Subject: Robotic mouse for indoor cats

Hello all,

We sell pet toys through shops and online, and want a battery-powered robotic mouse that moves about the floor by itself while the owner is out. It should look like a mouse, with ears, whiskers and a tail, and draw the cat with a little light and sound. Its path should be hard to predict. We plan on 100,000 a year, at a cost to us of no more than 6.50 euros each, without cells.

It has a single control. A short press gives ten minutes of play. A press of three seconds gives three sessions spread over the day, confirmed by beeps. On fresh cells it should do at least 0.15 m/s on a hard floor, and get over the 2 mm edge of a thin rug. Hair wound round axles is the main reason our present toys come back, so please keep that in mind.

It runs at 4.5 V on three AAA cells (IEC LR03: up to 10.5 mm across, 43.5 to 44.5 mm long, pip 0.8 mm or more). Owners change them without tools, and a cell put in backwards must do no harm.

Cats are rough. Allow for 100 N on its back from a pounce, a 70 N pull on the tail, and 300 N on the nose when it falls. A cat will also hold the tail while the toy is running, and nothing may break. Ready to play, it weighs no more than 220 g, and it lies in our carton of 175 x 145 x 85 mm inside.

Our maker is a plastics moulder with a small press shop and hand assembly. Moulds for pieces longer than about 80 mm must open straight, without slides; smaller ones may have one or two. The line has drivers set for one size of screw.

Regards,
Product manager, pet toys

## Design

**What the toy has to push against**

I take a design mass of 199 g with cells, so the weight is 1.95 N. With a rolling radius of 36 mm, a 2 mm edge gives a lever of √(2 × 36 × 2 − 2²) = 11.8 mm, and the torque to climb it is 1.95 × 11.8 = 23 mN m. The cat sets the other loads: 100 N on the back, 70 N on the tail and 300 N on the nose.

**Moving without wheels on the floor**

| Drive | At the brief's limits | Verdict |
|---|---|---|
| Two driven wheels | Two axles at floor level, in the hair; steering needs a second motor and gearbox | Loses on hair and cost |
| Swinging weight in a rolling body | 110 g on a 25 mm arm gives 27 mN m; an 85 mm body of 220 g needs 28 at the rug | No margin |
| Motor turns the tail, which braces on the floor | One motor, one joint | Chosen |

The body is a teardrop, round in section, and is its own wheel. Being tapered, it rolls in arcs, and timed reversals throw the tail over to the other side. Both make the path erratic.

A tail straight behind the body would have no lever about the roll axis. This one curves out to 76 mm and forward beside the body, which also keeps it in the carton. It touches the floor about 65 mm to the side, so the body would lift at roughly 1.95 × 65 = 127 mN m. More drive torque than that is wasted.

**45 rpm from a cheap motor**

The body is 72 mm across where it meets the floor, so 0.15 m/s is 40 rpm; I aim for 45. A 130-frame motor gives 8,000 rpm free and 3.9 mN m stalled. Four spur stages (10:38, 12:38, 12:38, 12:44) make 140:1. At 0.8 mN m the motor turns at about 6,300 rpm, so the output has 45 rpm and 0.8 × 140 × 0.66 = 74 mN m, three times what the rug needs.

The cost aim rules out a bought metal gearbox. The maker can mould module 0.5 gears, which run on 2 mm steel pins. The pins stand in an arc over the output shaft, which keeps the motor only 7.6 mm off the roll axis.

**When the cat holds the tail**

Stalled, the train would put 3.9 × 140 × 0.66 = 360 mN m on the tail. So a ring with six dogs is fixed on the output shaft, and a spring holds the output gear against it with 22 N, or 25 N on the dogs' tips. The ramps alone slip at 25 × 4.7 × tan(30° + 6°) = 85 mN m. With friction at teeth and journal I estimate 0.10 N m greased, 0.14 dry and 0.21 at worst, still to be tested.

The gear slides, not the ring. At 140 mN m a hexagon with a 2 mm lever carries 70 N, and friction of 0.2 would add 14 N to the spring. Teeth at 11 mm add only 2.5 N.

**The root of the tail**

The rubber tail is moulded over a nylon arm and keyed through two holes, the outer one 12.5 mm off the axis. A 70 N pull straight back there loads the arm's root to about 28 MPa. The hub is pressed on a 4 mm hexagon. Its 12.6 mm flange sits behind the shells' 9.6 mm hole, so the wall stops the hub from leaving the shaft. The tail's 11.5 mm collar covers that hole against hair.

**A shell that is also the tyre**

The shells part along the middle and draw square to the seam. Tail, nose, whisker and sound holes all lie in the seam, so neither mould needs a slide. Walls are 2 mm, with three hoop ribs 4 mm high.

The toy rests nose down on the battery door, about 50 mm from its rear end, so the floor answers a pounce there. Two ribs inside the door pass the load to the cells and the well's roof. The cells lie low, but their 5 mN m is only 0.04 at the motor, less than its friction, so the toy may stop ears down. Stopping ears up needs a tilt switch on the main board, which isn't in the model yet.

**Nose, cells and wires**

A button in the flank would be rolled on; the nose stays clear of the floor. It stands 2.7 mm proud and moves 1.2 mm to a stop in both shells. It works the switch through a spring, so a blow puts 5.4 N on the switch and the rest into the shells.

Each cell sits between a dimple and a coil spring of at least 5.1 N, 45 times its weight. Lips beside the dimple hold a reversed cell off it.

All electrics roll with the body, so there is no slip ring. Eight leads run to four plugs, no two alike, and none goes to the upper shell. The controller cuts the motor after 0.5 s above 0.55 A.

**Who makes what**

| Piece | Material | Process and what it asks |
|---|---|---|
| Shells, door, nose button, motor strap | ABS | Moulded, 0.6° draft |
| Ears | TPE | Moulded; one shape for both sides |
| Tail | EPDM rubber | Moulded over the hub |
| Tail hub, gear case and cover, clutch ring, third gear, motor pinion | PA6 | Moulded; slides only in hub and case |
| Output gear, two compound gears | Acetal | Moulded; nylon partners in three of the four meshes |
| Output shaft | Steel C10C | Cold headed, zinc plated; cheaper than turning at this volume |
| Cell links and terminals | Steel DC01 | Stamped, nickel plated |
| Clutch, button and cell springs | Spring steel | Coiled |
| Two boards | FR4 | Etched and soldered |

Motor, capacitor, speaker, switch, lamps with their spacers, whiskers, pins, clip, sockets, plugs and screws are bought.

**Assembly and service**

1. Stack spring, gear, ring and clip on the shaft.
2. Fix the motor in the gear case, press on its pinion, add pins, gears, shaft and grease, and screw on the cover. Press on the tail.
3. Press the contacts into the lower shell. Screw in gearbox and main board, then drop in speaker, nose board, button and whiskers, and plug in the leads.
4. Lower the upper shell, with its ears in place, over the eyes and drive four screws from inside the cell well, where the door hides them.

All 13 screws are 2.2 x 9.5. Owners open only the door.

**Against the brief**

| Target | Verdict |
|---|---|
| Carton 175 x 145 x 85 mm | Met: about 154 x 127 x 75, whiskers straight |
| 220 g | Not shown yet: the design mass of 199 g leaves 21 g; to be weighed |
| 0.15 m/s on fresh cells | π × 0.072 × 45 / 60 = 0.17 by calculation; the tail's hold on the floor to be tested |
| 2 mm rug edge | The shaft has 74 mN m for the 23 needed; what the soft tail passes on, and the grip of bare ABS (11.8 / 34 = 0.35 needed), to be tested; if it slips, the shells need a soft tread |
| Hair | No axle at the floor; the one joint is covered but not sealed, to be tested |
| 70 N on the tail | Missed at the tip: 70 / (π × 1.7² / 4) = 31 MPa, above EPDM's 10 to 20; the thin end needs a moulded-in cord or more thickness. Pulled straight back, arm 28 MPa and shaft about 130; a sideways pull and the rubber's hold to be tested |
| 100 N pounce | To be tested on whole shells |
| 300 N on the nose | Flange bears at about 4 MPa; bending of the 1.6 mm stop rib to be worked out, then tested |
| Held tail | Clutch slips below the motor's stall; slip torque to be tested |
| Cells: 4.5 V, no tools, reversal | Met: finger latch, 10.6 mm bays for 10.5 mm cells, lips 0.4 mm over the dimple (pip 0.8) and a polarity guard |
| Mouse looks, light | Ears, whiskers, tail and two red lamps as eyes |
| One control, play modes, beeps | Button and speaker provided; timing to be tested |
| Slides, one screw | Met: only shells and tail exceed 80 mm, and they open straight; 13 equal screws |
| 6.50 euros | Not costed; served by one motor, moulded gears and a headed shaft; parts and labour to be added up before release |

Weak spots still open:
- The tail's stiffness decides how much torque reaches the floor, so the rubber's hardness needs early samples.
- A dry clutch slips at about 0.4 A, below the cut-off. A held tail therefore goes on clicking, and the dogs wear. Greased, as it is built, it slips at little more than the 0.3 A of running, so a lower cut-off can't tell the two apart. The controller must instead stop on the pulses that the clicks make in the current.
- The first two compound gears run acetal on acetal, to share one mould; if they wear, one must be nylon, from a mould of its own.
- The door has 0.5 mm of play at its latch and may rattle; a foam pad would stop that.
- The ears pass the floor with only about 1 mm to spare, and may brush it; if so, they must be made lower.

design.py (build123d, millimetres) builds the pieces and their assembly, and ends with product, the parts list, where each made piece names the folder of its shop programs. Its other words: bodies: what moves as one, the first standing still; joins: how the copies of a body hold; joints: a tree, each at 0 in the pose drawn; holds_by: the pair that keeps a setting, or hand, or load; stops: copies that meet at the end of a range; couples: gears, screws, belts and cables; rolls: how it runs on the floor; springs: their two ends; cables: drawn only; order: each copy with the way it comes from, and how far; show: about six seconds of the product at work; along: threaded on before the wire is fixed; yearly: how many are made in a year; spec: the ratings, loads, sizes and flows of such a product; turn: leaves its place by turning; drives: what moves each axis. Part 1 of 2:

FILE: design.py
"""RoloRat: a cat toy whose gearmotor turns the tail against the floor, so that the body rolls.

Sizes are in the body's frame: x from the rear pole to the nose, y to the left, z up from the seam.
Gearbox pieces have the roll axis as their own z. Tail and hub lie flat, with the tail toward -y.
"""

import math
from functools import cache

from build123d import *


DRAFT = 0.6
SLOPE = math.tan(math.radians(DRAFT))
BEYOND = 40  # ribs start this far from the seam, and are trimmed to the shell
PITCH = 10  # the toy rests nose down

# Skin: (x, radius)
PROFILE = [(0, 0), (3, 14.5), (11, 27.7), (23, 35.1), (39, 37.5), (60, 34), (80, 26), (100, 16.3), (119, 5)]
WIDEST_X, BODY_R = PROFILE[4]
LENGTH, SNOUT_X, SNOUT_ANGLE = 120, 117.3, 33
SEAM_GAP = 0.3
TAIL_HOLE_D, NOSE_HOLE_D = 9.6, 11.1
SOUND_XS, SOUND_D = (33, 46.7), 2.4
WHISKER_X, WHISKER_HOLE_D = 100.5, 1.7
WHISKERS, WHISKER_D = [(6, 35), (10, 34), (19, 29)], 0.3  # (angle toward the nose, length)
EYE_X, EYE_Y, EYE_SEAT_Z, EYE_HOLE_D = 95.6, 11.4, 11, 3.1
EAR_X, EAR_T, EAR_EDGE = 80.2, 3, 1
EAR_OUTLINE = [(5.2, 23), (6.4, 26.4), (9.5, 27.5), (15, 25.6), (18.6, 22), (20, 16.5)]  # (y, z)
EAR_Y0, EAR_Y1 = EAR_OUTLINE[0][0], EAR_OUTLINE[-1][0]

# Inside of the shells
WALL, INNER_WALL, RIB, SEAT_PLAY = 2, 1.6, 1.2, 0.1
HOOP_XS, HOOP_H = (27.6, 57, 65), 4  # ribs that stiffen the shells against a pounce
ROOM_END_X = 112
LIP_H, LIP_INSETS, LIP_XS, LIP_PLAY = 1.8, (1.1, 1.95), (3, 97), 0.1
EAR_SEAT_Z, EAR_FLANGE, EAR_FLANGE_T, EAR_REST_Y = 10.5, 1.2, 1.5, 16.5
EYE_BOSS_D, EYE_BOSS_Z, EYE_FUNNEL_DS = 7, 9.2, (5, 4.1)
KNOT_Y, KNOT_D, KNOT_L, SLEEVE_L = 12.9, 2.8, 1.5, 2.2
WIRE_D, FORK_SLOT, FORK_W, FORK_H, FORK_FLOOR = 0.8, 1.5, 4.5, 4.5, 1.2
FORKS = {"cells": (58, 8), "speaker": (56, -17)}  # each holds a pair of leads on the deck

# Tapping screws 2.2
SCREW_D, SCREW_HEAD_D, SCREW_HEAD_H, SCREW_L = 2.2, 4.2, 1.83, 9.5
PILOT_D, PILOT_DEPTH, CLEAR_D, BOSS_D, LEAD_IN = 1.75, 15, 2.4, 4.8, 0.3
TOWERS = [(x, side * 18.3, top) for x, top in ((38, 20), (71, 11)) for side in (1, -1)]  # (x, y, joint face)
TOWER_D, TOWER_BORE, TOWER_FLOOR, TOWER_SOCKET = 7.2, 4.8, 2, 1
TOWER_PILOT = 9  # it ends a full wall under the skin
TOWER_GUSSET_L, TOWER_GUSSET_H = 11, 18

# Battery door and its latch
DOOR_X0, DOOR_X1, DOOR_W, DOOR_CORNER, DOOR_T, DOOR_GAP = 20, 83, 42, 4, 1.9, 0.2
RECESS_X0, RECESS_X1, RECESS_W, RECESS_Z, RECESS_CORNER = 4.4, 20.8, 17, -16.2, 4
LATCH_W, LATCH_T, LATCH_R, LATCH_TOP_Z, LATCH_LEAN = 16, 1.1, 1.5, -17, 24
GRIP_W, GRIP_Z, GRIP_STOP_Y = 11, -28.5, 3
LUG_X0, LUG_X1, LUG_Y, LUG_Z, LUG_PLAY = 10.3, 14.4, 6, -23.6, 0.5  # the latch's shoulders lie 0.5 over the lugs
TAB_Y, TAB_W, TAB_X0, TAB_X1, TAB_T, TAB_PLAY = 5.8, 5, 80.5, 85.2, 1.4, 0.15
CELL_RIB_XS, CELL_RIB_W = (42, 62), 28

# Well for three IEC LR03 (AAA) cells, 43.5 to 44.5 long with a pip of 0.8 or more
CELL_D, CELL_L, CELL_ROOM, CELL_PITCH, CELL_X, CELL_Z = 10.3, 44.3, 10.6, 11.6, 54.4, -15.5
CEILING_Z = CELL_Z + CELL_ROOM / 2
DECK_Z = CEILING_Z + WALL
DIVIDER_L, DIVIDER_Z, SIDE_RIB_L = 32, -17.5, 22
CELL_PIP, SIGN_DX, SIGN_L, SIGN_W, SIGN_DEPTH = 1.2, 12, 5, 1, 0.3
CELLS = [(-CELL_PITCH, 1), (0, -1), (CELL_PITCH, 1)]  # y, and the way that plus points

# Cell contacts: a dimple for plus and a coil spring for minus
STRIP_T, PLATE_MARGIN, PLATE_DROP, PLATE_CORNER, BARB, BARB_BITE = 0.3, 4.2, 3.2, 0.9, 0.3, 0.15
PLATE_TOP, BARB_YS, BARB_LAND = CELL_ROOM / 2, (0.5, 2.8), 0.5
STUD_D, STUD_H = 2.6, 0.6
TAG_W, TAG_H, TAG_HOLE_D, TAG_SLOT = 3.2, 5.5, 1.5, (1, 3.8)
TAG_EYE = PLATE_TOP + TAG_H - TAG_W / 2
GROOVE_LIP, GROOVE_DEPTH = 1.3, 1  # the lips stand 0.4 over a dimple, which a pip reaches and a reversed cell does not
COIL_D, COIL_WIRE, COIL_TURNS, COIL_L, COIL_FREE = 5.5, 0.5, 3, 4, 7.8  # 5.1 N on the shortest cell, 6.8 N on the longest
CONTACT_SPAN = STRIP_T + (STUD_H + CELL_L + COIL_L) / 2
WELL_X0 = CELL_X - CONTACT_SPAN - 0.4
LINK_STUDS, TERMINAL_STUDS = (-CELL_PITCH / 2, CELL_PITCH / 2), (0,)
LINK_Y, TERMINAL_Y = CELL_PITCH / 2, -CELL_PITCH  # at the rear; the front pair is turned half round

# Gear train, 140 : 1
MODULE, PRESSURE_ANGLE, SHIFT, BACKLASH = 0.5, 20, 0.3, 0.1
MOTOR_TEETH, PINION_TEETH, WHEEL_TEETH, OUTPUT_TEETH = 10, 12, 38, 44
WHEEL_T, WHEEL_GAP, END_PLAY, SHORT_PINION, LONG_PINION, MOTOR_PINION = 2.2, 0.5, 0.2, 2.9, 5.5, 4.5
PIN_D, PIN_L, PIN_SEAT, GEAR_BORE, THRUST_D, THRUST_H = 2, 14, 3, 2.15, 4.4, 0.4
MOTOR_Z = 7.6
PIN_CIRCLE = MODULE * (PINION_TEETH + OUTPUT_TEETH) / 2
SECOND_PIN_CIRCLE = PIN_CIRCLE + 3 * MODULE  # the second pinion's tips pass 0.5 outside those of the output gear
STAGE_REACH = MODULE * (PINION_TEETH + WHEEL_TEETH) / 2
PIN_STEP = math.acos((PIN_CIRCLE**2 + SECOND_PIN_CIRCLE**2 - STAGE_REACH**2) / (2 * PIN_CIRCLE * SECOND_PIN_CIRCLE))
MOTOR_REACH = MODULE * (MOTOR_TEETH + WHEEL_TEETH) / 2
FIRST_PIN_ANGLE = math.asin((PIN_CIRCLE**2 + MOTOR_Z**2 - MOTOR_REACH**2) / (2 * PIN_CIRCLE * MOTOR_Z))
PIN_ANGLES = [FIRST_PIN_ANGLE + k * PIN_STEP for k in range(3)]
PINS = [(r * math.cos(a), r * math.sin(a)) for r, a in zip((PIN_CIRCLE, SECOND_PIN_CIRCLE, PIN_CIRCLE), PIN_ANGLES)]  # (y, z), first stage first
SPLIT_X = 16.2  # between gear case and cover
PINION_LS = (SHORT_PINION, SHORT_PINION, LONG_PINION)
WHEEL_XS = [SPLIT_X + END_PLAY + LONG_PINION + k * (WHEEL_T + WHEEL_GAP) for k in (2, 1, 0)]  # rear faces
FLOOR_XS = [x + WHEEL_T + END_PLAY + THRUST_H for x in WHEEL_XS]

# Output shaft and slip clutch
# The ring is fixed on the shaft. The gear is loose on its round journal, and backs off the dogs along the teeth of its long pinion.
JOURNAL_D, SHAFT_D, BORE_PLAY, SHAFT_X0, SHAFT_X1, SHAFT_CHAMFER = 5, 4, 0.2, 1, 26.6, 0.3
JOURNAL_X0, JOURNAL_X1, COLLAR_X, COLLAR_D, COLLAR_T = 7.1, 18.9, 9.4, 9.6, 1.5
HEX_AF, HEX_X1, HEX_PLAY = 4, 22.5, 0.08
CLIP_X, CLIP_D, CLIP_T, GROOVE_D, GROOVE_W = 22.9, 7, 0.6, 3.2, 0.65  # DIN 6799
SPRING_D, SPRING_WIRE, SPRING_COILS, SPRING_FREE = 9.6, 0.9, 2, 10.6  # 22 N seated, 25 N on the dogs' tips
RING_D, RING_L, RING_HUB_D = 12, 2.2, 7
DOGS, DOG_H, DOG_TIP, DOG_RAMP, DOG_RS = 6, 0.6, 0.8, 30, (3.7, 5.7)  # tip and ramp at the mean radius
OUTPUT_X, OUTPUT_W, OUTPUT_WEB, OUTPUT_RIM_D, OUTPUT_HUB_X, OUTPUT_HUB_D = 17.2, 4.2, 1.8, 17.5, 13, 7.4
SPRING_X = COLLAR_X + COLLAR_T
CLUTCH_X = OUTPUT_X + OUTPUT_WEB

# Gear case
WHEEL_ROOM_D, OUTPUT_ROOM_D, OUTPUT_FLOOR_X, PINION_HOLE_D = 20.8, 24, 23.8, 7.2
COVER_NOSE_X, COVER_NOSE_D, BEARING_L = 7.3, 14.6, 2
CASE_SCREWS, CASE_POST_X, CASE_BOSS_X = [(13.4, -5.7), (-14.5, -1.3), (-7.4, 22.9)], 26, 24.8
FIN_X, FIN_Z, FIN_LEAD_IN, BUFFER_GAP = 9.6, 5.1, 0.6, 0.3
FOOT_X, FOOT_Y, FOOT_Z, FOOT_W = 22, 26.8, -3, 6

# Motor of the 130 frame and its strap
MOTOR_X, CAN_D, CAN_FLATS, CAN_L, CAN_PLAY = 37, 20, 15, 25, 0.15
MOTOR_SHAFT_D, MOTOR_SHAFT_L, FRONT_BOSS, REAR_BOSS = 2, 9.5, (6, 1.6), (10, 2)
KNURL_TEETH, KNURL_H = 16, 0.1
MOTOR_TAG_Y, MOTOR_TAG_Z, MOTOR_TAG = 2.5, 8, (1.6, 0.3, 3.5)
CUP_X, CUP_LEDGE, STRAP_W, STRAP_SCREW_Y, SADDLE_X = 42.6, 1, 14, 11.7, 52
SPIGOT_D, SPIGOT_L, SPIGOT_PLAY = 9.6, 2, 0.04  # the bore that centres the motor by its front boss
STRAP_X = CUP_X + 0.2  # the strap stands short of the cup, so that its screws clamp the motor
MOTOR_END_X = MOTOR_X + CAN_L

# Tail: (x, distance from the axis, diameter)
TAIL = [(-4, 0, 9.8), (-9.7, 2.3, 9.8), (-14, 7.7, 9.8), (-17, 17.5, 9.8), (-17, 28, 9.7), (-13, 41, 9.4), (-5.7, 51.6, 8.9), (5, 59, 8.4), (20, 61.8, 8.1), (37, 59.3, 8),
        (55, 52, 7.3), (73, 44, 6.3), (92, 37, 5.4), (110, 34.3, 4.6), (122, 36.6, 4), (129, 43.5, 3.2), (127.3, 53.7, 2.4), (118, 64.7, 2), (105, 72.2, 1.8), (93, 76, 1.7)]
TAIL_COLLAR_D, TAIL_COLLAR_X, TAIL_FLARE_X, TAIL_ROOT_X, TAIL_TIP_ANGLE = 11.5, -1.4, -3.8, -0.1, 15
TAIL_DIMPLE, DIMPLE_D, DIMPLE_DEPTH = (37.5, 59.2, 4), 1.6, 0.4
HUB_D, HUB_X1, HUB_GRIP, HUB_FLANGE_D, HUB_FLANGE_XS, HUB_FLANGE_CONE = 9, 7, 0.08, 12.6, (2.8, 4.4), 0.35
BLADE_WS, BLADE_T, BLADE_EDGE, KEY_HOLE_D = (7.4, 7.4, 7.4, 7, 6.4, 5.6), 4, 0.8, 2.4  # a width for each of the first six sections of the tail

# Nose button
BUTTON_D = 10.7
BUTTON_TRAVEL, SWITCH_TRAVEL = 1.2, 0.3  # the switch closes after 0.8, and the shells stop the button after 1.2
BUTTON_WALL, BUTTON_FLANGE_D, BUTTON_FLANGE_T, BUTTON_STEM_D, BUTTON_SEAT_X = 1.8, 13.4, 1.4, 2.2, 117.4
BUFFER_D, BUFFER_WIRE, BUFFER_TURNS, BUFFER_L, BUFFER_FREE = 3.4, 0.5, 6, 6.8, 7.15  # the button's spring: 1.5 N at rest, 5.4 N on the switch at the stop
STOP_RIB_D, GUSSET_Y, GUSSET_Z = 9, 3.4, 4
FLANGE_X = ROOM_END_X
STOP_X = FLANGE_X - BUTTON_FLANGE_T - BUTTON_TRAVEL
PLUNGER_X = BUTTON_SEAT_X - BUFFER_L

# Boards, sockets and speaker
SWITCH_W, SWITCH_BODY_H, SWITCH_H, PLUNGER_D, SWITCH_LEG = 6, 3.5, 5, 3.5, (3.9, 2.25)  # 6 x 6 x 5 tactile switch
NOSE_BOARD_D, NOSE_BOARD_T, NOSE_BOARD_FLAT, NOSE_RIB_D, NOSE_PADS, PAD_HOLE_D = 20.6, 1.2, 9, 16.6, [(-1.27, 6), (1.27, 6)], 1
NOSE_BOARD_X = PLUNGER_X - SWITCH_H - NOSE_BOARD_T
BOARD_X, BOARD_Z, BOARD_ENDS, BOARD_W, BOARD_T, BOARD_CORNER = 81, -1.3, (-15.5, 17.5), 27, 1.6, 2
BOARD_HOLES, BOARD_RESTS = [(9, 9.8), (9, -9.8)], [(-11, 12.4), (-11, -12.4)]
PH2 = dict(ways=2, pitch=2, end=1.95, depth=4.5, offset=0.55, height=6, plug=8, hole=0.75)  # JST PH
ZH2 = dict(ways=2, pitch=1.5, end=1.5, depth=3.5, offset=0.45, height=4.5, plug=5.8, hole=0.73)  # JST ZH
PH3, ZH3 = dict(PH2, ways=3), dict(ZH2, ways=3)  # the middle way stays empty; no two plugs are alike
SOCKETS = {"cells": (PH3, -12.5, 6), "motor": (PH2, -12.5, -2), "speaker": (ZH2, -6.5, -8), "nose": (ZH3, 14.2, 0)}  # series, place on the board
EYE_SPACER_D, EYE_SPACER_L, EYE_LEG_PITCH, EYE_LEG_HOLE_D, LEAD_OUT = 4, 9.5, 2.54, 0.9, 1.2
SPEAKER_X, SPEAKER_Y, SPEAKER_D, SPEAKER_T, SPEAKER_RIB_DX, SPEAKER_PAD = 41.5, -28, 27, 4, 4, 9


# ---------------------------------------------------------------- features


def upright(x, y, root, tip):
    return Plane((x, y, root), (1, 0, 0), (0, 0, tip - root))


def post(x, y, root, tip, d, mode=Mode.ADD):
    """A round post or core pin along z, d across at its tip and drafted toward its root."""
    with BuildSketch(upright(x, y, root, tip), mode=Mode.PRIVATE) as foot:
        Circle(d / 2 + abs(tip - root) * SLOPE)
    extrude(foot.sketch, abs(tip - root), taper=DRAFT, mode=mode)


def block(xs, ys, root, tip, corner=0, mode=Mode.ADD):
    """A rib, pad or pocket along z that spans xs and ys at its tip, and is drafted toward its root."""
    grow = abs(tip - root) * SLOPE
    size = abs(xs[1] - xs[0]) + 2 * grow, abs(ys[1] - ys[0]) + 2 * grow
    with BuildSketch(upright(sum(xs) / 2, sum(ys) / 2, root, tip), mode=Mode.PRIVATE) as foot:
        RectangleRounded(*size, corner + grow) if corner else Rectangle(*size)
    extrude(foot.sketch, abs(tip - root), taper=DRAFT, mode=mode)


def bore(x, y, mouth, floor, d, lead_in=LEAD_IN):
    """A cored hole along z with a chamfered mouth."""
    with Locations(upright(x, y, mouth, floor)):
        Cylinder(d / 2, abs(floor - mouth), align=ON_FOOT, mode=Mode.SUBTRACT)
        Cone(d / 2 + lead_in, d / 2, lead_in, align=ON_FOOT, mode=Mode.SUBTRACT)


def pilot(x, y, mouth, depth):
    """A cored hole for a tapping screw, drafted, with a lead-in; depth runs along +z."""
    with Locations(upright(x, y, mouth, mouth + depth)):
        Cone(PILOT_D / 2, PILOT_D / 2 - abs(depth) * SLOPE, abs(depth), align=ON_FOOT, mode=Mode.SUBTRACT)
        Cone(PILOT_D / 2 + LEAD_IN, PILOT_D / 2 - 0.1, LEAD_IN + 0.1, align=ON_FOOT, mode=Mode.SUBTRACT)


def rod(plane, start, end, d, mode=Mode.ADD):
    """A plain cylinder on the plane's normal."""
    with BuildSketch(plane.offset(start), mode=Mode.PRIVATE) as foot:
        Circle(d / 2)
    extrude(foot.sketch, end - start, mode=mode)


def about(middle, width):
    return middle - width / 2, middle + width / 2


ON_FOOT = (Align.CENTER, Align.CENTER, Align.MIN)
ON_HEAD = (Align.CENTER, Align.CENTER, Align.MAX)
SKIN_LINE = Edge.make_spline([Vector(p) for p in PROFILE], [Vector(0, 1), Vector(1, 0).rotate(Axis.Z, -SNOUT_ANGLE)], scale=False)


@cache
def half_section(inset=0, end=SNOUT_X):
    """The body's section on one side of the axis, inset from the skin."""
    inside = lambda t: SKIN_LINE @ t + (SKIN_LINE % t).rotate(Axis.Z, -90) * inset
    steps = [0] + [k / 24 for k in range(1, 25) if inside(k / 24).Y > 0]
    with BuildSketch() as section:
        with BuildLine():
            if inset:
                line = Spline([inside(t) for t in steps], tangents=(SKIN_LINE % 0, SKIN_LINE % steps[-1]), tangent_scalars=(1, 1))
            else:
                line = add(SKIN_LINE).edge()
            Polyline(line @ 1, ((line @ 1).X, 0), line @ 0)
        make_face()
        split(bisect_by=Plane.YZ.offset(end), keep=Keep.BOTTOM)
    return section.sketch


@cache
def teardrop(inset, side, end=SNOUT_X):
    """The solid body, inset from the skin, for the shell on that side (1 upper, -1 lower)."""
    with BuildPart() as solid:
        with BuildSketch(Plane((0, 0, 0), (1, 0, 0), (0, side, 0))):
            add(half_section(inset, end))
        revolve(axis=Axis.X)
    return solid.part


@cache
def shell_wall(side):
    """The bare wall of a shell, up to its rim."""
    with BuildPart() as wall:
        add(teardrop(0, side))
        add(teardrop(WALL, side, ROOM_END_X), mode=Mode.SUBTRACT)
        split(bisect_by=Plane.XY.offset(SEAM_GAP if side > 0 else 0), keep=Keep.TOP if side > 0 else Keep.BOTTOM)
    return wall.part


def seam_band(outer, inner, play):
    """The plan of the lip between two insets; it stops short of the holes in the seam."""
    with BuildSketch(mode=Mode.PRIVATE) as band:
        add(half_section(outer))
        add(half_section(inner), mode=Mode.SUBTRACT)
        with Locations((sum(LIP_XS) / 2, 0)):
            Rectangle(LIP_XS[1] - LIP_XS[0] + 2 * play, 2 * BEYOND, mode=Mode.INTERSECT)
        mirror(about=Plane.XZ)
        with Locations([(x, -BODY_R) for x in SOUND_XS]):
            Rectangle(2 * SOUND_D - 2 * play, 4 * WALL, mode=Mode.SUBTRACT)
    return band.sketch


def nose_ribs(side):
    """A half ring behind the nose board, and one that stops the button; its two gussets reach back to the board."""
    with BuildSketch(mode=Mode.PRIVATE) as ribs:
        for face, thick, hole in ((NOSE_BOARD_X, RIB, NOSE_RIB_D), (STOP_X, INNER_WALL, STOP_RIB_D)):
            Polygon((face, hole / 2), (face + 0.2, NOSE_BOARD_D), (face - thick - 0.2, NOSE_BOARD_D), (face - thick, hole / 2), align=None)
    rings = revolve(ribs.sketch, Axis.X, mode=Mode.PRIVATE)
    add(rings.split(Plane.XY.offset(2 * side * SEAM_GAP), Keep.TOP if side > 0 else Keep.BOTTOM))
    for y in (GUSSET_Y, -GUSSET_Y):
        block((NOSE_BOARD_X + NOSE_BOARD_T + 2 * SEAT_PLAY, STOP_X - RIB), about(y, RIB), side * NOSE_BOARD_D, side * GUSSET_Z)


def hoop_ribs(side):
    for x in HOOP_XS:
        block(about(x, RIB), about(0, 2 * BEYOND), side * BEYOND, side * 2 * LIP_H)
    add(teardrop(WALL + HOOP_H, side), mode=Mode.SUBTRACT)


def gearbox_fin(side):
    """A stepped fin that centres the gear cover's nose, with a notch in which the flange of the tail's hub runs."""
    x, z = COVER_NOSE_X - SEAT_PLAY, COVER_NOSE_D / 2 + SEAT_PLAY
    block((0, FIN_X), about(0, RIB), side * BEYOND, side * FIN_Z)
    with BuildSketch(Plane.XZ, mode=Mode.PRIVATE) as step:
        corners = [(x - FIN_LEAD_IN, FIN_Z), (x - 0.05, FIN_Z + FIN_LEAD_IN), (x, z), (SPLIT_X, z), (SPLIT_X, FIN_Z)]
        Polygon(*[(u, side * v) for u, v in corners][::-side], align=None)
    extrude(Plane.XZ * step.sketch_local, 2 * RIB, both=True, mode=Mode.SUBTRACT)
    rod(Plane.YZ, 0, HUB_FLANGE_XS[1] + END_PLAY, HUB_FLANGE_D + 0.6, Mode.SUBTRACT)


@cache
def seam_holes():
    """Holes for tail, nose, whiskers and sound, which the two shells share."""
    with BuildPart() as holes:
        rod(Plane.YZ, -WALL, 2 * WALL, TAIL_HOLE_D)
        rod(Plane.YZ, ROOM_END_X - BUTTON_FLANGE_T, LENGTH, NOSE_HOLE_D)
        for side in (1, -1):
            rod(Plane((WHISKER_X, 0, 0), (1, 0, 0), (0, side, 0)), KNOT_Y - KNOT_L, KNOT_Y + 3 * WALL, WHISKER_HOLE_D)
        for x in SOUND_XS:
            rod(Plane.XZ.shift_origin((x, 0, 0)), BODY_R - 2 * WALL, BEYOND, SOUND_D)
    return holes.part


def speaker_room():
    rod(Plane.XZ.shift_origin((SPEAKER_X, 0, 0)), *about(-SPEAKER_Y, SPEAKER_T + 2 * SEAT_PLAY), SPEAKER_D + 2 * SEAT_PLAY, Mode.SUBTRACT)


def contact_places():
    """The middle of each cell contact's back, level with the cells, and its dimples: x points to the cell, and it leans with the well's draft."""
    turns = [Pos(CELL_X, 0, CELL_Z) * Rot(0, 0, a) for a in (0, 180)]
    return [(turn * Pos(-CONTACT_SPAN, y, 0) * Rot(0, DRAFT, 0), studs) for y, studs in ((LINK_Y, LINK_STUDS), (TERMINAL_Y, TERMINAL_STUDS)) for turn in turns]


def plate_width(studs):
    return studs[-1] - studs[0] + 2 * PLATE_MARGIN


# ---------------------------------------------------------------- shells


@cache
def well_body(grow, top, seat, start):
    """The cell well from start forward, with the door's recess behind it."""
    with BuildPart() as step:
        block((0, start), about(0, 2 * BEYOND), 0, -BEYOND)
        add(teardrop(seat, -1), mode=Mode.INTERSECT)
    with BuildPart() as well:
        block((DOOR_X0 - grow, DOOR_X1 + grow), about(0, DOOR_W + 2 * grow), -BEYOND, top, DOOR_CORNER + grow)
        add(step.part, mode=Mode.SUBTRACT)
    return well.part


@cache
def cell_ribs():
    """Dividers between the cells, an end wall with grooves for each pair of contacts, and the door's front stop."""
    thick = CELL_PITCH - CELL_ROOM
    with BuildPart() as ribs:
        for side in (1, -1):
            block(about(CELL_X, DIVIDER_L), about(side * CELL_PITCH / 2, thick - 0.2), DECK_Z, DIVIDER_Z)
            block(about(CELL_X, SIDE_RIB_L), about(side * (1.5 * CELL_PITCH + 0.1), thick), DECK_Z, DIVIDER_Z)
            block([CELL_X + side * (CONTACT_SPAN + dx) for dx in (-GROOVE_LIP, INNER_WALL)], about(0, 2 * (CELL_PITCH + PLATE_MARGIN + RIB)), DECK_Z, DIVIDER_Z)
        for place, studs in contact_places():
            add(place * contact_room(studs), mode=Mode.SUBTRACT)
        block((2 * CELL_X - WELL_X0, DOOR_X1 + RIB), about(0, thick), DECK_Z, -BODY_R)
        add(teardrop(DOOR_T + 0.03, -1), mode=Mode.INTERSECT)
    return ribs.part


@cache
def latch_recess():
    """The finger recess behind the door, which leaves a catch lug on each side."""
    with BuildPart() as recess:
        block((RECESS_X0, WELL_X0), about(0, RECESS_W), -BEYOND, RECESS_Z, RECESS_CORNER)
        block((0, RECESS_X1), about(0, DOOR_W), -BEYOND, 0, mode=Mode.INTERSECT)
        for side in (1, -1):
            block((LUG_X0, LUG_X1), (side * (LUG_Y + 0.1), side * RECESS_W), LUG_Z, -BODY_R, mode=Mode.SUBTRACT)
    return recess.part


@cache
def lug_windows():
    """Windows over the lugs, through which their catch faces are moulded."""
    with BuildPart() as windows:
        for side in (1, -1):
            block((LUG_X0 - 0.3, LUG_X1 + 0.3), (side * (LUG_Y - 0.2), side * (RECESS_W / 2 + 0.2)), RECESS_Z + 2 * INNER_WALL, LUG_Z - LUG_PLAY)
    return windows.part


@cache
def tab_notches():
    """Notches in the well's front wall, in which the door's tabs hook over the shell."""
    with BuildPart() as notches:
        for side in (1, -1):
            block((DOOR_X1 - RIB, TAB_X1 + 1), about(side * TAB_Y, TAB_W + 0.6), 0, -BEYOND)
    return notches.part


@cache
def contact_room(studs):
    """The room of a contact in its end wall: a groove for each barbed edge, open toward the cell."""
    width, top, groove = plate_width(studs), PLATE_TOP + WALL / 2, STRIP_T + SEAT_PLAY / 2
    with BuildPart() as room:
        with BuildSketch(Plane.XZ):
            Polygon((0, -top), (groove + 4 * top * SLOPE, -top), (groove, top), (0, top), align=None)
        extrude(amount=width / 2 - BARB_BITE, both=True)
        block((STRIP_T, 2 * GROOVE_LIP), about(0, width - 2 * GROOVE_DEPTH), -top, top)
    return room.part


@cache
def screw_tower(top):
    """A solid tower on the deck, with a gusset toward +x."""
    with BuildPart() as tower:
        block((0, TOWER_GUSSET_L), about(0, RIB - 0.2), DECK_Z - RIB, DECK_Z + TOWER_GUSSET_H)
        split(bisect_by=Plane((TOWER_GUSSET_L, 0, DECK_Z + RIB), z_dir=(TOWER_GUSSET_H, 0, TOWER_GUSSET_L - TOWER_D / 2)), keep=Keep.BOTTOM)
        post(0, 0, DECK_Z - RIB, top + TOWER_SOCKET, TOWER_D)
    return tower.part


@cache
def make_lower_shell():
    with BuildPart() as shell:
        hoop_ribs(-1)
        gearbox_fin(-1)
        # a buffer behind the well catches the gear case in a fall on the nose
        block((OUTPUT_FLOOR_X + INNER_WALL + BUFFER_GAP, WELL_X0 - WALL / 2), about(0, RIB), -BEYOND, DECK_Z - SEAT_PLAY)
        add(well_body(DOOR_GAP + WALL, DECK_Z, DOOR_T + INNER_WALL, WELL_X0 - WALL))
        block((RECESS_X0 - INNER_WALL, RECESS_X1 + INNER_WALL), about(0, RECESS_W + 2 * INNER_WALL), -BEYOND, RECESS_Z + INNER_WALL, 2 * INNER_WALL)
        for side in (1, -1):
            post(FOOT_X, side * FOOT_Y, -BEYOND, FOOT_Z, BOSS_D)
            block(about(FOOT_X, RIB - 0.3), (side * FOOT_Y, side * BEYOND), -BEYOND, FOOT_Z - 1)
            block(about(SPEAKER_X + side * SPEAKER_RIB_DX, RIB - 0.2), (-BEYOND, -DOOR_W / 2 - RIB), -BEYOND, -SPEAKER_D / 4)
            block(about(WHISKER_X, KNOT_D), (side * KNOT_Y, side * BEYOND), -BEYOND, -SEAT_PLAY)  # the seat of a whisker knot
        for x, y in BOARD_HOLES:
            post(BOARD_X + x, y, -BEYOND, BOARD_Z, BOSS_D)
        nose_ribs(-1)
        block(about(NOSE_BOARD_X + NOSE_BOARD_T / 2, NOSE_BOARD_T + RIB), about(0, NOSE_BOARD_D), -BEYOND, -NOSE_BOARD_FLAT - 0.05)
        speaker_room()
        add(tab_notches(), mode=Mode.SUBTRACT)
        add(teardrop(WALL / 2, -1), mode=Mode.INTERSECT)
        add(shell_wall(-1))
        extrude(seam_band(*LIP_INSETS, 0), LIP_H, dir=(0, 0, 1))
        add(well_body(DOOR_GAP, CEILING_Z, DOOR_T + 0.05, WELL_X0) - cell_ribs(), mode=Mode.SUBTRACT)
        add(latch_recess(), mode=Mode.SUBTRACT)
        add(lug_windows(), mode=Mode.SUBTRACT)
        # in the well's ceiling: plus and minus for each cell, and a slot for each terminal's tag
        for y, plus in CELLS:
            with Locations((CELL_X + plus * SIGN_DX, y, CEILING_Z)):
                Box(SIGN_L, SIGN_W, 2 * SIGN_DEPTH, mode=Mode.SUBTRACT)
            with Locations([(CELL_X + end * SIGN_DX, y, CEILING_Z) for end in (1, -1)]):
                Box(SIGN_W, SIGN_L, 2 * SIGN_DEPTH, mode=Mode.SUBTRACT)
        with Locations([place * Pos(0, 0, PLATE_TOP - SEAT_PLAY) for place, studs in contact_places() if studs is TERMINAL_STUDS]):
            Box(*TAG_SLOT, 2 * WALL, align=(Align.MIN, Align.CENTER, Align.MIN), mode=Mode.SUBTRACT)
        # on the deck: motor saddle, rests for ears and board, and forks for the leads
        block(about(SADDLE_X, RIB), about(0, CAN_FLATS - 3), DECK_Z - RIB, MOTOR_Z - CAN_D / 2 - SEAT_PLAY)
        for side in (1, -1):
            block(about(EAR_X, EAR_T + 1), about(side * EAR_REST_Y, RIB), DECK_Z - RIB, EAR_SEAT_Z - EAR_FLANGE_T)
        for x, y in BOARD_RESTS:
            block(about(BOARD_X + x, 4), about(y, RIB), DECK_Z - RIB, BOARD_Z)
        for x, y in FORKS.values():
            block(about(x, FORK_W), about(y, RIB), DECK_Z - RIB, DECK_Z + FORK_H)
            block(about(x, FORK_SLOT), about(y, 2 * RIB), DECK_Z + FORK_H, DECK_Z + FORK_FLOOR, mode=Mode.SUBTRACT)
        # screw towers, entered from the well, each with a gusset toward the middle
        for x, y, top in TOWERS:
            add(Pos(x, y) * Rot(0, 0, 0 if x < CELL_X else 180) * screw_tower(top))
            post(x, y, CEILING_Z - 0.1, top - TOWER_FLOOR, TOWER_BORE, Mode.SUBTRACT)
            bore(x, y, top + TOWER_SOCKET, top, BOSS_D + 0.2)
            rod(upright(x, y, top, 0), 0, TOWER_FLOOR, CLEAR_D, Mode.SUBTRACT)
        for x, y, top in [(FOOT_X, s * FOOT_Y, FOOT_Z) for s in (1, -1)] + [(BOARD_X + x, y, BOARD_Z) for x, y in BOARD_HOLES]:
            pilot(x, y, top, -PILOT_DEPTH)
        add(seam_holes(), mode=Mode.SUBTRACT)
    return shell.part


def ear_slot(side, grow=0, mode=Mode.SUBTRACT):
    block(about(EAR_X, EAR_T - 0.2 + 2 * grow), (side * (EAR_Y0 - grow), side * (EAR_Y1 + grow)), EAR_SEAT_Z - 2 * EAR_FLANGE_T, EAR_OUTLINE[2][1], EAR_EDGE - 0.1, mode)


@cache
def make_upper_shell():
    with BuildPart() as shell:
        hoop_ribs(1)
        gearbox_fin(1)
        for x, y, top in TOWERS:
            post(x, y, BEYOND, top, BOSS_D)
            block(about(x, RIB), (y, math.copysign(BEYOND, y)), BEYOND, top + 3 * TOWER_SOCKET)
        for side in (1, -1):
            block(about(EAR_X, EAR_T + 2 * INNER_WALL), (side * (EAR_Y0 - INNER_WALL), side * BEYOND), BEYOND, EAR_SEAT_Z)
            post(EYE_X, side * EYE_Y, BEYOND, EYE_BOSS_Z, EYE_BOSS_D)
        block(about(SADDLE_X, RIB), about(0, CAN_FLATS - 3), BEYOND, MOTOR_Z + CAN_D / 2 + SEAT_PLAY)
        block(about(SPEAKER_X + SPEAKER_RIB_DX / 2, RIB), (-BEYOND, SPEAKER_Y + SPEAKER_T), BEYOND, SPEAKER_D / 3)
        nose_ribs(1)
        speaker_room()
        add(teardrop(WALL / 2, 1), mode=Mode.INTERSECT)
        add(shell_wall(1))
        extrude(seam_band(LIP_INSETS[0] - LIP_PLAY, WALL + 0.5, 3 * LIP_PLAY), LIP_H + LIP_PLAY, dir=(0, 0, 1), mode=Mode.SUBTRACT)
        for x, y, top in TOWERS:
            pilot(x, y, top, TOWER_PILOT)
        for side in (1, -1):
            ear_slot(side)
            rod(upright(EYE_X, side * EYE_Y, 0, 1), EYE_SEAT_Z, BODY_R, EYE_HOLE_D, Mode.SUBTRACT)
            # a funnel finds the lamp as the shell comes down
            post(EYE_X, side * EYE_Y, WALL, EYE_BOSS_Z, EYE_FUNNEL_DS[0], Mode.SUBTRACT)
            with Locations((EYE_X, side * EYE_Y, EYE_BOSS_Z)):
                Cone(*[d / 2 for d in EYE_FUNNEL_DS], EYE_SEAT_Z - EYE_BOSS_Z, align=ON_FOOT, mode=Mode.SUBTRACT)
        add(seam_holes(), mode=Mode.SUBTRACT)
    return shell.part


LATCH_X = DOOR_X0 + 0.1 - LATCH_T / 2  # middle of the latch's fixed leg
LATCH_BEND = (LATCH_X - LATCH_R, LATCH_TOP_Z - LATCH_T / 2 - LATCH_R)


def latch_section(r):
    """The latch's loop, filled out to the radius r about its bend."""
    (x, z), lean = LATCH_BEND, math.radians(LATCH_LEAN)
    start, leave = (x + r, z), (x - r * math.cos(lean), z + r * math.sin(lean))
    with BuildSketch(Plane.XZ, mode=Mode.PRIVATE) as section:
        with BuildLine():
            ThreePointArc(start, (x, z + r), leave)
            Polyline(leave, (leave[0] - (leave[1] + BEYOND) * math.tan(lean), -BEYOND), (start[0] + (z + BEYOND) * SLOPE, -BEYOND), start)
        make_face()
    return section.sketch


@cache
def make_battery_door():
    # two ribs on the free leg meet the fixed leg after 2 mm, before the loop is overbent
    with BuildPart() as stops:
        for side in (1, -1):
            block((RECESS_X0, LATCH_BEND[0] - LATCH_R + LATCH_T / 2 - 0.15), about(side * GRIP_STOP_Y, LATCH_T), LATCH_BEND[1], GRIP_Z)
        extrude(latch_section(LATCH_R), LATCH_W / 2, both=True, mode=Mode.INTERSECT)
    with BuildPart() as latch:
        extrude(latch_section(LATCH_R + LATCH_T / 2), LATCH_W / 2, both=True)
        extrude(latch_section(LATCH_R - LATCH_T / 2), LATCH_W / 2, both=True, mode=Mode.SUBTRACT)
        add(stops.part)
        block(about(LATCH_BEND[0], DOOR_W), about(0, LATCH_W - 0.5), -BEYOND, LATCH_TOP_Z + 1, mode=Mode.INTERSECT)
        # the free leg narrows to a finger grip, and its shoulders rest on the lugs
        for side in (1, -1):
            block((0, LATCH_BEND[0]), (side * (GRIP_W / 2 + 0.2), side * LATCH_W), -BEYOND, LUG_Z, mode=Mode.SUBTRACT)
        block((0, LATCH_BEND[0]), about(0, 2 * LATCH_W), -BEYOND, GRIP_Z, mode=Mode.SUBTRACT)
        add(teardrop(0.3, -1), mode=Mode.INTERSECT)
    with BuildPart() as tabs:
        for side in (1, -1):
            block((TAB_X0, TAB_X1), about(side * TAB_Y, TAB_W), -BODY_R, CELL_Z)
        add(teardrop(WALL + TAB_PLAY, -1), mode=Mode.INTERSECT)
        for side in (1, -1):
            block((TAB_X0 - 0.2, DOOR_X1), about(side * TAB_Y, TAB_W), -BEYOND, CEILING_Z)
        add(teardrop(WALL + TAB_T, -1), mode=Mode.SUBTRACT)
    with BuildPart() as door:
        add(tabs.part)
        for x in CELL_RIB_XS:
            block(about(x, RIB - 0.3), about(0, CELL_RIB_W), -BEYOND, CELL_Z - CELL_ROOM / 2)
        add(teardrop(DOOR_T / 2, -1), mode=Mode.INTERSECT)
        add(door_panel())
        add(latch.part)
    return door.part


@cache
def door_panel():
    with BuildPart() as panel:
        block((DOOR_X0, DOOR_X1), about(0, DOOR_W), -BEYOND, CEILING_Z, DOOR_CORNER)
        add(teardrop(0, -1), mode=Mode.INTERSECT)
        add(teardrop(DOOR_T, -1), mode=Mode.SUBTRACT)
    return panel.part


@cache
def make_nose_button():
    """Its z is the body's x."""
    flange, edge, r, inside = FLANGE_X - BUTTON_FLANGE_T, BUTTON_FLANGE_D / 2, BUTTON_D / 2, BUTTON_D / 2 - BUTTON_WALL
    with BuildPart() as button:
        with BuildSketch(Plane.XZ):
            with BuildLine():
                rim, under = (r, SNOUT_X + 0.5), (inside, SNOUT_X - 0.1)
                TangentArc((0, LENGTH), rim, tangent=(1, 0))
                Polyline(rim, (r + 0.07, FLANGE_X), (edge - LEAD_IN, FLANGE_X), (edge, FLANGE_X - LEAD_IN), (edge, flange), (inside + 0.1, flange), under)
                TangentArc((0, LENGTH - BUTTON_WALL), under, tangent=(1, 0))
                Line((0, LENGTH - BUTTON_WALL), (0, LENGTH))
            make_face()
        revolve(axis=Axis.Z)
        # the stem guides the spring, and never reaches the switch
        post(0, 0, LENGTH - BUTTON_WALL / 2, BUTTON_SEAT_X, BUFFER_D)
        post(0, 0, BUTTON_SEAT_X, PLUNGER_X + BUTTON_TRAVEL + LEAD_IN, BUTTON_STEM_D)
    return button.part


def coil_spring(d, wire, length):
    with BuildPart() as spring:
        with BuildSketch():
            Circle(d / 2)
            Circle(d / 2 - wire, mode=Mode.SUBTRACT)
        extrude(amount=length)
    return spring.part


@cache
def make_button_spring():
    return coil_spring(BUFFER_D, BUFFER_WIRE, BUFFER_L)


@cache
def make_ear():
    """Its x and y are the body's y and z; it serves both sides."""
    with BuildPart() as ear:
        with BuildSketch():
            with BuildLine():
                Spline(EAR_OUTLINE, tangents=((0, 1), (0, -1)), tangent_scalars=(1, 1))
                Polyline(EAR_OUTLINE[-1], (EAR_Y1, EAR_SEAT_Z), (EAR_Y0, EAR_SEAT_Z), EAR_OUTLINE[0])
            make_face()
        extrude(amount=EAR_T / 2, both=True)
        fillet([e for e in ear.edges() if abs(e.center().Z) > 1 and e.center().Y > EAR_SEAT_Z + 1], EAR_EDGE)
        with Locations((EAR_Y0 - EAR_FLANGE, EAR_SEAT_Z, 0)):
            Box(EAR_Y1 - EAR_Y0, EAR_FLANGE_T, EAR_T + 2 * EAR_FLANGE, align=(Align.MIN, Align.MAX, Align.CENTER))
    return ear.part


@cache
def make_whisker_knot():
    """The knot and glued root of a tuft; z points out of the snout, and its free strands stand among the cables."""
    with BuildPart() as tuft:
        rod(Plane.XY, -KNOT_L, 0, KNOT_D)
        rod(Plane.XY, 0, SLEEVE_L, WHISKER_HOLE_D - 0.06)
    return tuft.part


# ---------------------------------------------------------------- tail

TAIL_LINE = Edge.make_spline([Vector(x, -u) for x, u, _ in TAIL], [Vector(-1, 0), Vector(-1, 0).rotate(Axis.Z, TAIL_TIP_ANGLE)], scale=False)


def tail_sections():
    """The tail's sections from the root, at its stations and halfway between them: place, heading, diameter."""
    stations = [(TAIL_LINE.param_at_point((x, -u, 0)), d) for x, u, d in TAIL]
    between = [((a + b) / 2, (d + e) / 2) for (a, d), (b, e) in zip(stations, stations[1:])]
    return [(TAIL_LINE @ t, TAIL_LINE % t, d) for t, d in sorted(stations + between)]


@cache
def hub_blade():
    """The tapered arm that carries the torque into the tail's first bend; rubber flows through its holes."""
    root = TAIL_ROOT_X + 1
    sections = [(p, way, width) for (p, way, _), width in zip(tail_sections(), BLADE_WS)]
    tip, heading, tip_w = sections[-1]
    with BuildPart() as blade:
        with BuildSketch():
            with BuildLine():
                sides = [Spline([p + way.rotate(Axis.Z, a) * width / 2 for p, way, width in sections], tangents=(sections[0][1], heading), tangent_scalars=(1, 1)) for a in (90, -90)]
                ThreePointArc(sides[0] @ 1, tip + heading * tip_w / 2, sides[1] @ 1)
                Polyline(sides[0] @ 0, (root, -BLADE_WS[0] / 2), (root, BLADE_WS[0] / 2), sides[1] @ 0)
            make_face()
        extrude(amount=BLADE_T / 2, both=True)
        fillet([e for e in blade.edges() if abs(e.center().Z) > 1 and e.center().X < TAIL_ROOT_X], BLADE_EDGE)
        with Locations([p for p, _, _ in sections[3::2]]):
            Cylinder(KEY_HOLE_D / 2, BLADE_T, mode=Mode.SUBTRACT)
        # a cone blends the arm into the barrel
        with Locations(Plane((TAIL_ROOT_X, 0, 0), (0, 0, 1), (-1, 0, 0))):
            Cone(HUB_D / 2, BLADE_T / 2 - LEAD_IN, (HUB_D - BLADE_T) / 2, align=ON_FOOT)
    return blade.part


@cache
def hub_barrel():
    """Its flange runs behind the shells' rear wall, which so takes a pull on the tail."""
    r, rim, (back, front) = HUB_D / 2, HUB_FLANGE_D / 2, HUB_FLANGE_XS
    with BuildPart() as barrel:
        with BuildSketch():
            Polygon((TAIL_ROOT_X, 0), (HUB_X1, 0), (HUB_X1, r), (front, r), (front, rim), (back, rim), (back - HUB_FLANGE_CONE, r), (TAIL_ROOT_X, r), align=None)
        revolve(axis=Axis.X)
    return barrel.part


@cache
def hub_socket():
    """The hexagon that is pressed on the output shaft, with its lead-in."""
    with BuildPart() as socket:
        with BuildSketch(Plane.YZ.offset(SHAFT_X0)):
            RegularPolygon((HEX_AF - HUB_GRIP) / 2, 6, major_radius=False)
        extrude(amount=HUB_X1 - SHAFT_X0)
        with Locations(Plane((HUB_X1, 0, 0), z_dir=(-1, 0, 0))):
            Cone(HEX_AF / 2 + 2 * LEAD_IN, HEX_AF / 2 - LEAD_IN, 3 * LEAD_IN, align=ON_FOOT)
    return socket.part


@cache
def make_tail_hub():
    with BuildPart() as hub:
        add(hub_blade())
        add(hub_barrel())
        add(hub_socket(), mode=Mode.SUBTRACT)
    return hub.part


@cache
def tail_outside():
    sections = tail_sections()
    tip, heading, tip_d = sections[-1]
    with BuildPart() as tail:
        for place, way, d in [(Vector(TAIL_COLLAR_X, 0), Vector(-1, 0), TAIL[0][2]), *sections]:
            with BuildSketch(Plane(place, (0, 0, -1), way)):
                Circle(d / 2)
        loft()
        with Locations(Plane(tip, (0, 0, -1), heading)):
            Cone(tip_d / 2, tip_d / 4, tip_d / 3, align=ON_FOOT)
        # the root flares into a collar
        with BuildSketch(Plane.XZ) as collar:
            Polygon((TAIL_ROOT_X, 0), (TAIL_FLARE_X, 0), (TAIL_FLARE_X, 0.3 - TAIL[0][2] / 2), (TAIL_COLLAR_X, -TAIL_COLLAR_D / 2), (TAIL_ROOT_X, -TAIL_COLLAR_D / 2), align=None)
            fillet(collar.vertices().group_by(Axis.Y)[0].sort_by(Axis.X)[0], 3)
        revolve(axis=Axis.X)
        x, u, top = TAIL_DIMPLE
        rod(upright(x, -u, 0, 1), top - DIMPLE_DEPTH, 2 * top, DIMPLE_D, Mode.SUBTRACT)
    return tail.part


@cache
def make_tail():
    with BuildPart() as tail:
        add(tail_outside())
        add(hub_blade(), mode=Mode.SUBTRACT)
    return tail.part


# ---------------------------------------------------------------- gearbox


def gear_outline(teeth, shift):
    """An involute spur gear with a tooth on +x."""
    alpha, pitch = math.radians(PRESSURE_ANGLE), MODULE * teeth / 2
    base, tip, root = pitch * math.cos(alpha), pitch + MODULE * (1 + shift), pitch - MODULE * (1.25 - shift)
    involute = lambda a: math.tan(a) - a
    thick = MODULE * (math.pi / 2 + 2 * shift * math.tan(alpha)) - (BACKLASH if shift < 0 else 0)
    half = lambda r: thick / 2 / pitch + involute(alpha) - involute(math.acos(min(base / r, 1)))
    foot = max(root, base)
    radii = [foot, foot + 0.4 * (tip - foot), tip]
    with BuildSketch(mode=Mode.PRIVATE) as gear:
        with BuildLine():
            for k in range(teeth):
                at = lambda r, side, k=k: Vector(r, 0).rotate(Axis.Z, 360 * k / teeth + side * math.degrees(half(r)))
                for side in (-1, 1):
                    ThreePointArc([at(r, side) for r in radii])
                    if root < foot:
                        Line(at(root, side), at(foot, side))
                Line(at(tip, -1), at(tip, 1))
                Line(at(root, 1), at(root, -1, k + 1))
        make_face()
    return gear.sketch


def compound_gear(pinion):
    """The wheel stands on z = 0, and the pinion hangs under it."""
    with BuildPart() as gear:
        extrude(gear_outline(WHEEL_TEETH, -SHIFT), WHEEL_T, dir=(0, 0, 1))
        extrude(gear_outline(PINION_TEETH, SHIFT), pinion, dir=(0, 0, -1))
        bore(0, 0, WHEEL_T, -pinion, GEAR_BORE)
    return gear.part


@cache
def make_compound_gear():
    return compound_gear(SHORT_PINION)


@cache
def make_third_gear():
    return compound_gear(LONG_PINION)


@cache
def make_motor_pinion():
    with BuildPart() as pinion:
        extrude(gear_outline(MOTOR_TEETH, SHIFT), MOTOR_PINION, dir=(0, 0, 1))
        bore(0, 0, MOTOR_PINION, 0, MOTOR_SHAFT_D - 0.02)
    return pinion.part


@cache
def clutch_dogs(play):
    """Ramped dogs that hang from the clutch face; they widen with the radius, so that a ramp bears all along."""
    mean, run = sum(DOG_RS) / 2, DOG_H / math.tan(math.radians(DOG_RAMP))
    with BuildPart() as dog:
        for r in (DOG_RS[0] - 4 * play, DOG_RS[1] + 10 * play):
            with BuildSketch(Plane.YZ.offset(r)):
                tip, foot = DOG_TIP / 2 * r / mean + play, (DOG_TIP / 2 + run) * r / mean + play
                Polygon((-tip, CLUTCH_X - DOG_H), (tip, CLUTCH_X - DOG_H), (foot, CLUTCH_X), (-foot, CLUTCH_X), align=None)
        loft(ruled=True)
    with BuildPart() as dogs:
        with PolarLocations(0, DOGS):
            add(dog.part)
    return dogs.part


@cache
def make_output_gear():
    with BuildPart() as gear:
        extrude(Plane.XY.offset(OUTPUT_X) * gear_outline(OUTPUT_TEETH, -SHIFT), OUTPUT_W, dir=(0, 0, 1))
        post(0, 0, OUTPUT_X + OUTPUT_W, CLUTCH_X, OUTPUT_RIM_D, Mode.SUBTRACT)
        post(0, 0, OUTPUT_X, OUTPUT_HUB_X, OUTPUT_HUB_D)
        add(clutch_dogs(0.04), mode=Mode.SUBTRACT)
        bore(0, 0, OUTPUT_HUB_X, CLUTCH_X, JOURNAL_D + BORE_PLAY, LEAD_IN / 2)
    return gear.part

@cache
def make_clutch_ring():
    with BuildPart() as ring:
        rod(Plane.XY, CLUTCH_X, CLUTCH_X + RING_L, RING_D)
        rod(Plane.XY, CLUTCH_X, CLIP_X, RING_HUB_D)
        with BuildSketch(Plane.XY.offset(CLUTCH_X)):
            RegularPolygon((HEX_AF + HEX_PLAY) / 2, 6, major_radius=False)
        extrude(amount=CLIP_X - CLUTCH_X, mode=Mode.SUBTRACT)
        with Locations((0, 0, CLUTCH_X)):
            Cone(HEX_AF / 2 + 1.5 * LEAD_IN, HEX_AF / 2 - LEAD_IN / 2, 2 * LEAD_IN, align=ON_FOOT, mode=Mode.SUBTRACT)
        add(clutch_dogs(0))
    return ring.part


@cache
def make_clutch_spring():
    return coil_spring(SPRING_D, SPRING_WIRE, OUTPUT_X - SPRING_X)


@cache
def make_output_shaft():
    with BuildPart() as shaft:
        rod(Plane.XY, JOURNAL_X0, JOURNAL_X1, JOURNAL_D)
        chamfer(shaft.edges().filter_by(GeomType.CIRCLE), SHAFT_CHAMFER / 2)
        rod(Plane.XY, COLLAR_X, SPRING_X, COLLAR_D)
        fillet([e for e in shaft.edges().filter_by(GeomType.CIRCLE) if e.radius > JOURNAL_D / 2 + 0.1], 0.2)
        # a hexagon for the tail's hub, and one for the clutch ring
        for start, end in ((SHAFT_X0, JOURNAL_X0), (JOURNAL_X1, HEX_X1)):
            with BuildSketch(Plane.XY.offset(start)):
                RegularPolygon(HEX_AF / 2, 6, major_radius=False)
            extrude(amount=end - start)
        rod(Plane.XY, HEX_X1, SHAFT_X1, SHAFT_D - 0.01)
        chamfer(shaft.edges().sort_by(Axis.Z)[-1], SHAFT_CHAMFER)
        with BuildSketch(Plane.XZ):
            with Locations((HEX_AF / 2 - SHAFT_CHAMFER, SHAFT_X0)):
                Polygon((0, 0), (1, 0), (1, 1), align=None)
        revolve(axis=Axis.Z, mode=Mode.SUBTRACT)
        with BuildSketch(Plane.XY.offset(CLIP_X + CLIP_T - GROOVE_W)):
            Circle(SHAFT_D)
            Circle(GROOVE_D / 2, mode=Mode.SUBTRACT)
        extrude(amount=GROOVE_W, mode=Mode.SUBTRACT)
    return shaft.part


LOBES = [((0, 0), OUTPUT_ROOM_D, OUTPUT_FLOOR_X), *zip(PINS, [WHEEL_ROOM_D] * 3, FLOOR_XS)]  # centre, room and floor for each wheel
PIN_END_XS = [x - THRUST_H + PIN_SEAT for x in FLOOR_XS]


def can_outline(grow):
    with BuildSketch(mode=Mode.PRIVATE) as outline:
        Circle(CAN_D / 2 + grow)
        Rectangle(CAN_FLATS + 2 * grow, 2 * CAN_D, mode=Mode.INTERSECT)
    return outline.sketch


def can_shape(root, tip, grow, mode=Mode.ADD):
    """The motor's outline, grown at the tip by grow and drafted toward the root."""
    foot = upright(0, MOTOR_Z, root, tip) * can_outline(grow + abs(tip - root) * SLOPE)
    extrude(foot, abs(tip - root), taper=DRAFT, mode=mode)


def foot_slab(mode):
    """The drafted slab of the feet, one wall thick at their holes."""
    reach = FOOT_W / 2 + 1
    block(about(0, 2 * BEYOND), about(FOOT_Z + INNER_WALL / 2, INNER_WALL - 2 * reach * SLOPE), SPLIT_X, FOOT_X + reach, mode=mode)


@cache
def make_gear_case():
    with BuildPart() as cup:
        can_shape(CASE_BOSS_X - 0.2, CUP_X, CAN_PLAY + INNER_WALL)
        for side in (1, -1):
            post(side * STRAP_SCREW_Y, MOTOR_Z, CASE_BOSS_X - 0.1, CUP_X, BOSS_D)
            block((side * CAN_FLATS / 2, side * STRAP_SCREW_Y), about(MOTOR_Z, BOSS_D - 2), CASE_BOSS_X, CUP_X)
        can_shape(CUP_X, MOTOR_X, CAN_PLAY, Mode.SUBTRACT)
        can_shape(MOTOR_X, OUTPUT_FLOOR_X, -CUP_LEDGE, Mode.SUBTRACT)
        post(0, MOTOR_Z, CASE_BOSS_X, MOTOR_X, SPIGOT_D)
    # a foot on each side, for the posts of the lower shell
    with BuildPart() as feet:
        with BuildSketch(Plane.XZ):
            inner, edge = OUTPUT_ROOM_D / 2, FOOT_Y + FOOT_W / 2
            Polygon((inner, SPLIT_X), (FOOT_Y - 1, SPLIT_X), (edge, FOOT_X - 2), (edge - 0.1, FOOT_X + 2), (FOOT_Y + 2, FOOT_X + FOOT_W / 2), (FOOT_Y - 3, FOOT_X + FOOT_W / 2), (inner, OUTPUT_FLOOR_X), align=None)
            with Locations((FOOT_Y, FOOT_X)):
                Circle(CLEAR_D / 2, mode=Mode.SUBTRACT)
            mirror(about=Plane.YZ)
        extrude(amount=FOOT_W, both=True)
        foot_slab(Mode.INTERSECT)
    with BuildPart() as case:
        for (y, z), room, floor in LOBES:
            post(y, z, SPLIT_X, floor + INNER_WALL, room + 2 * INNER_WALL)
        for y, z in CASE_SCREWS:
            post(y, z, SPLIT_X, CASE_POST_X, BOSS_D)
        add(cup.part)
        post(0, 0, OUTPUT_FLOOR_X, SHAFT_X1 + END_PLAY + INNER_WALL, SHAFT_D + BORE_PLAY + 2 * INNER_WALL)
        for (y, z), floor, end in zip(PINS, FLOOR_XS, PIN_END_XS):
            post(y, z, floor, end + RIB, THRUST_D)
        add(feet.part)
        for (y, z), room, floor in LOBES:
            post(y, z, SPLIT_X, floor, room, Mode.SUBTRACT)
        for (y, z), floor, end in zip(PINS, FLOOR_XS, PIN_END_XS):
            rod(upright(y, z, 0, 1), floor - THRUST_H, floor, THRUST_D)
            bore(y, z, floor - THRUST_H, end, PIN_D - 0.02)
        post(0, MOTOR_Z, SPLIT_X, MOTOR_X - SPIGOT_L, PINION_HOLE_D, Mode.SUBTRACT)
        bore(0, MOTOR_Z, MOTOR_X, MOTOR_X - SPIGOT_L, FRONT_BOSS[0] + SPIGOT_PLAY)
        bore(0, 0, OUTPUT_FLOOR_X, SHAFT_X1 + END_PLAY, SHAFT_D + BORE_PLAY)
        for y, z in CASE_SCREWS:
            pilot(y, z, SPLIT_X, CASE_POST_X - RIB - SPLIT_X)
        for side in (1, -1):
            pilot(side * STRAP_SCREW_Y, MOTOR_Z, CUP_X, PIN_END_XS[0 if side > 0 else 2] + RIB - CUP_X)
    return case.part


@cache
def make_gear_cover():
    back = SPLIT_X - INNER_WALL
    with BuildPart() as cover:
        with BuildSketch(Plane.XY.offset(back)):
            for centre, room, floor in LOBES:
                with Locations(centre):
                    Circle(room / 2 + INNER_WALL + 0.1)
            with Locations(CASE_SCREWS):
                Circle(BOSS_D / 2 + 0.1)
                Circle(CLEAR_D / 2, mode=Mode.SUBTRACT)
        extrude(amount=INNER_WALL)
        # the nose holds the clutch spring and the rear bearing
        post(0, 0, back, COVER_NOSE_X, COVER_NOSE_D)
        post(0, 0, SPLIT_X, COVER_NOSE_X + BEARING_L, COVER_NOSE_D - 2 * INNER_WALL, Mode.SUBTRACT)
        bore(0, 0, COVER_NOSE_X + BEARING_L, COVER_NOSE_X, JOURNAL_D + BORE_PLAY)
        for (y, z), wheel, pinion, end in zip(PINS, WHEEL_XS, PINION_LS, PIN_END_XS):
            face, floor = wheel - pinion - END_PLAY, end - PIN_L - END_PLAY / 2
            if face > SPLIT_X + END_PLAY:
                post(y, z, SPLIT_X, face, THRUST_D)
            else:
                post(y, z, back, floor - RIB, THRUST_D)
            bore(y, z, face, floor, PIN_D + SEAT_PLAY)
            if floor - RIB > SPLIT_X:
                post(y, z, back, floor - RIB, PIN_D, Mode.SUBTRACT)
    return cover.part


def strap_room(mode):
    block(about(0, CAN_FLATS + 2 * CAN_PLAY), about(0, STRAP_W + 2), STRAP_X, MOTOR_END_X, mode=mode)


@cache
def make_motor_strap():
    """Its origin lies on the motor's axis."""
    inside, top = CAN_FLATS / 2 + CAN_PLAY, MOTOR_END_X + INNER_WALL
    with BuildPart() as strap:
        block(about(0, 2 * inside + 2 * RIB + 0.2), about(0, STRAP_W), STRAP_X, top)
        with BuildSketch(Plane.XY.offset(STRAP_X)):
            SlotCenterToCenter(2 * STRAP_SCREW_Y, FOOT_W - 0.6)
            with GridLocations(2 * STRAP_SCREW_Y, 0, 2, 1):
                Circle(CLEAR_D / 2, mode=Mode.SUBTRACT)
        extrude(amount=INNER_WALL)
        strap_room(Mode.SUBTRACT)
        bore(0, 0, MOTOR_END_X, top, REAR_BOSS[0] + SEAT_PLAY)
    return strap.part


# ---------------------------------------------------------------- electrics


def barbed_edge(studs):
    """A contact's edge, from the bottom up; the top goes into its groove first."""
    tip = plate_width(studs) / 2
    root = tip - BARB
    barbs = [corner for y in BARB_YS for corner in ((root, y), (tip, y), (tip, y + BARB_LAND))]
    return [(root - PLATE_CORNER, -PLATE_DROP), (root, PLATE_CORNER - PLATE_DROP), *barbs, (root, PLATE_TOP)]


def contact_hole(tag):
    return 0, (TAG_EYE if tag else PLATE_TOP / 2)


def cell_contact(studs, tag):
    """A barbed plate with a dimple on each cell's axis, which meets a pip or centres a spring; z points to the cells."""
    edge = barbed_edge(studs) + ([(TAG_W / 2, PLATE_TOP), (TAG_W / 2, PLATE_TOP + TAG_H)] if tag else [])
    with BuildPart() as contact:
        with BuildSketch():
            Polygon(*edge, *[(-x, y) for x, y in reversed(edge)], align=None)
            with Locations(contact_hole(tag)):
                Circle(TAG_HOLE_D / 2, mode=Mode.SUBTRACT)
        extrude(amount=STRIP_T)
        for z, mode in ((STRIP_T, Mode.ADD), (0, Mode.SUBTRACT)):
            with Locations([(x, 0, z) for x in studs]):
                Cone(STUD_D / 2 + STUD_H, STUD_D / 2, STUD_H, align=ON_FOOT, mode=mode)
    return contact.part


@cache
def make_cell_link():
    return cell_contact(LINK_STUDS, False)


@cache
def make_cell_terminal():
    return cell_contact(TERMINAL_STUDS, True)


@cache
def make_cell_spring():
    return coil_spring(COIL_D, COIL_WIRE, COIL_L)


def socket_pins(series):
    """The pins lie along y, the first toward -y."""
    return [(0, (k - (series["ways"] - 1) / 2) * series["pitch"]) for k in range(series["ways"])]


def socket_length(series):
    return (series["ways"] - 1) * series["pitch"] + 2 * series["end"]
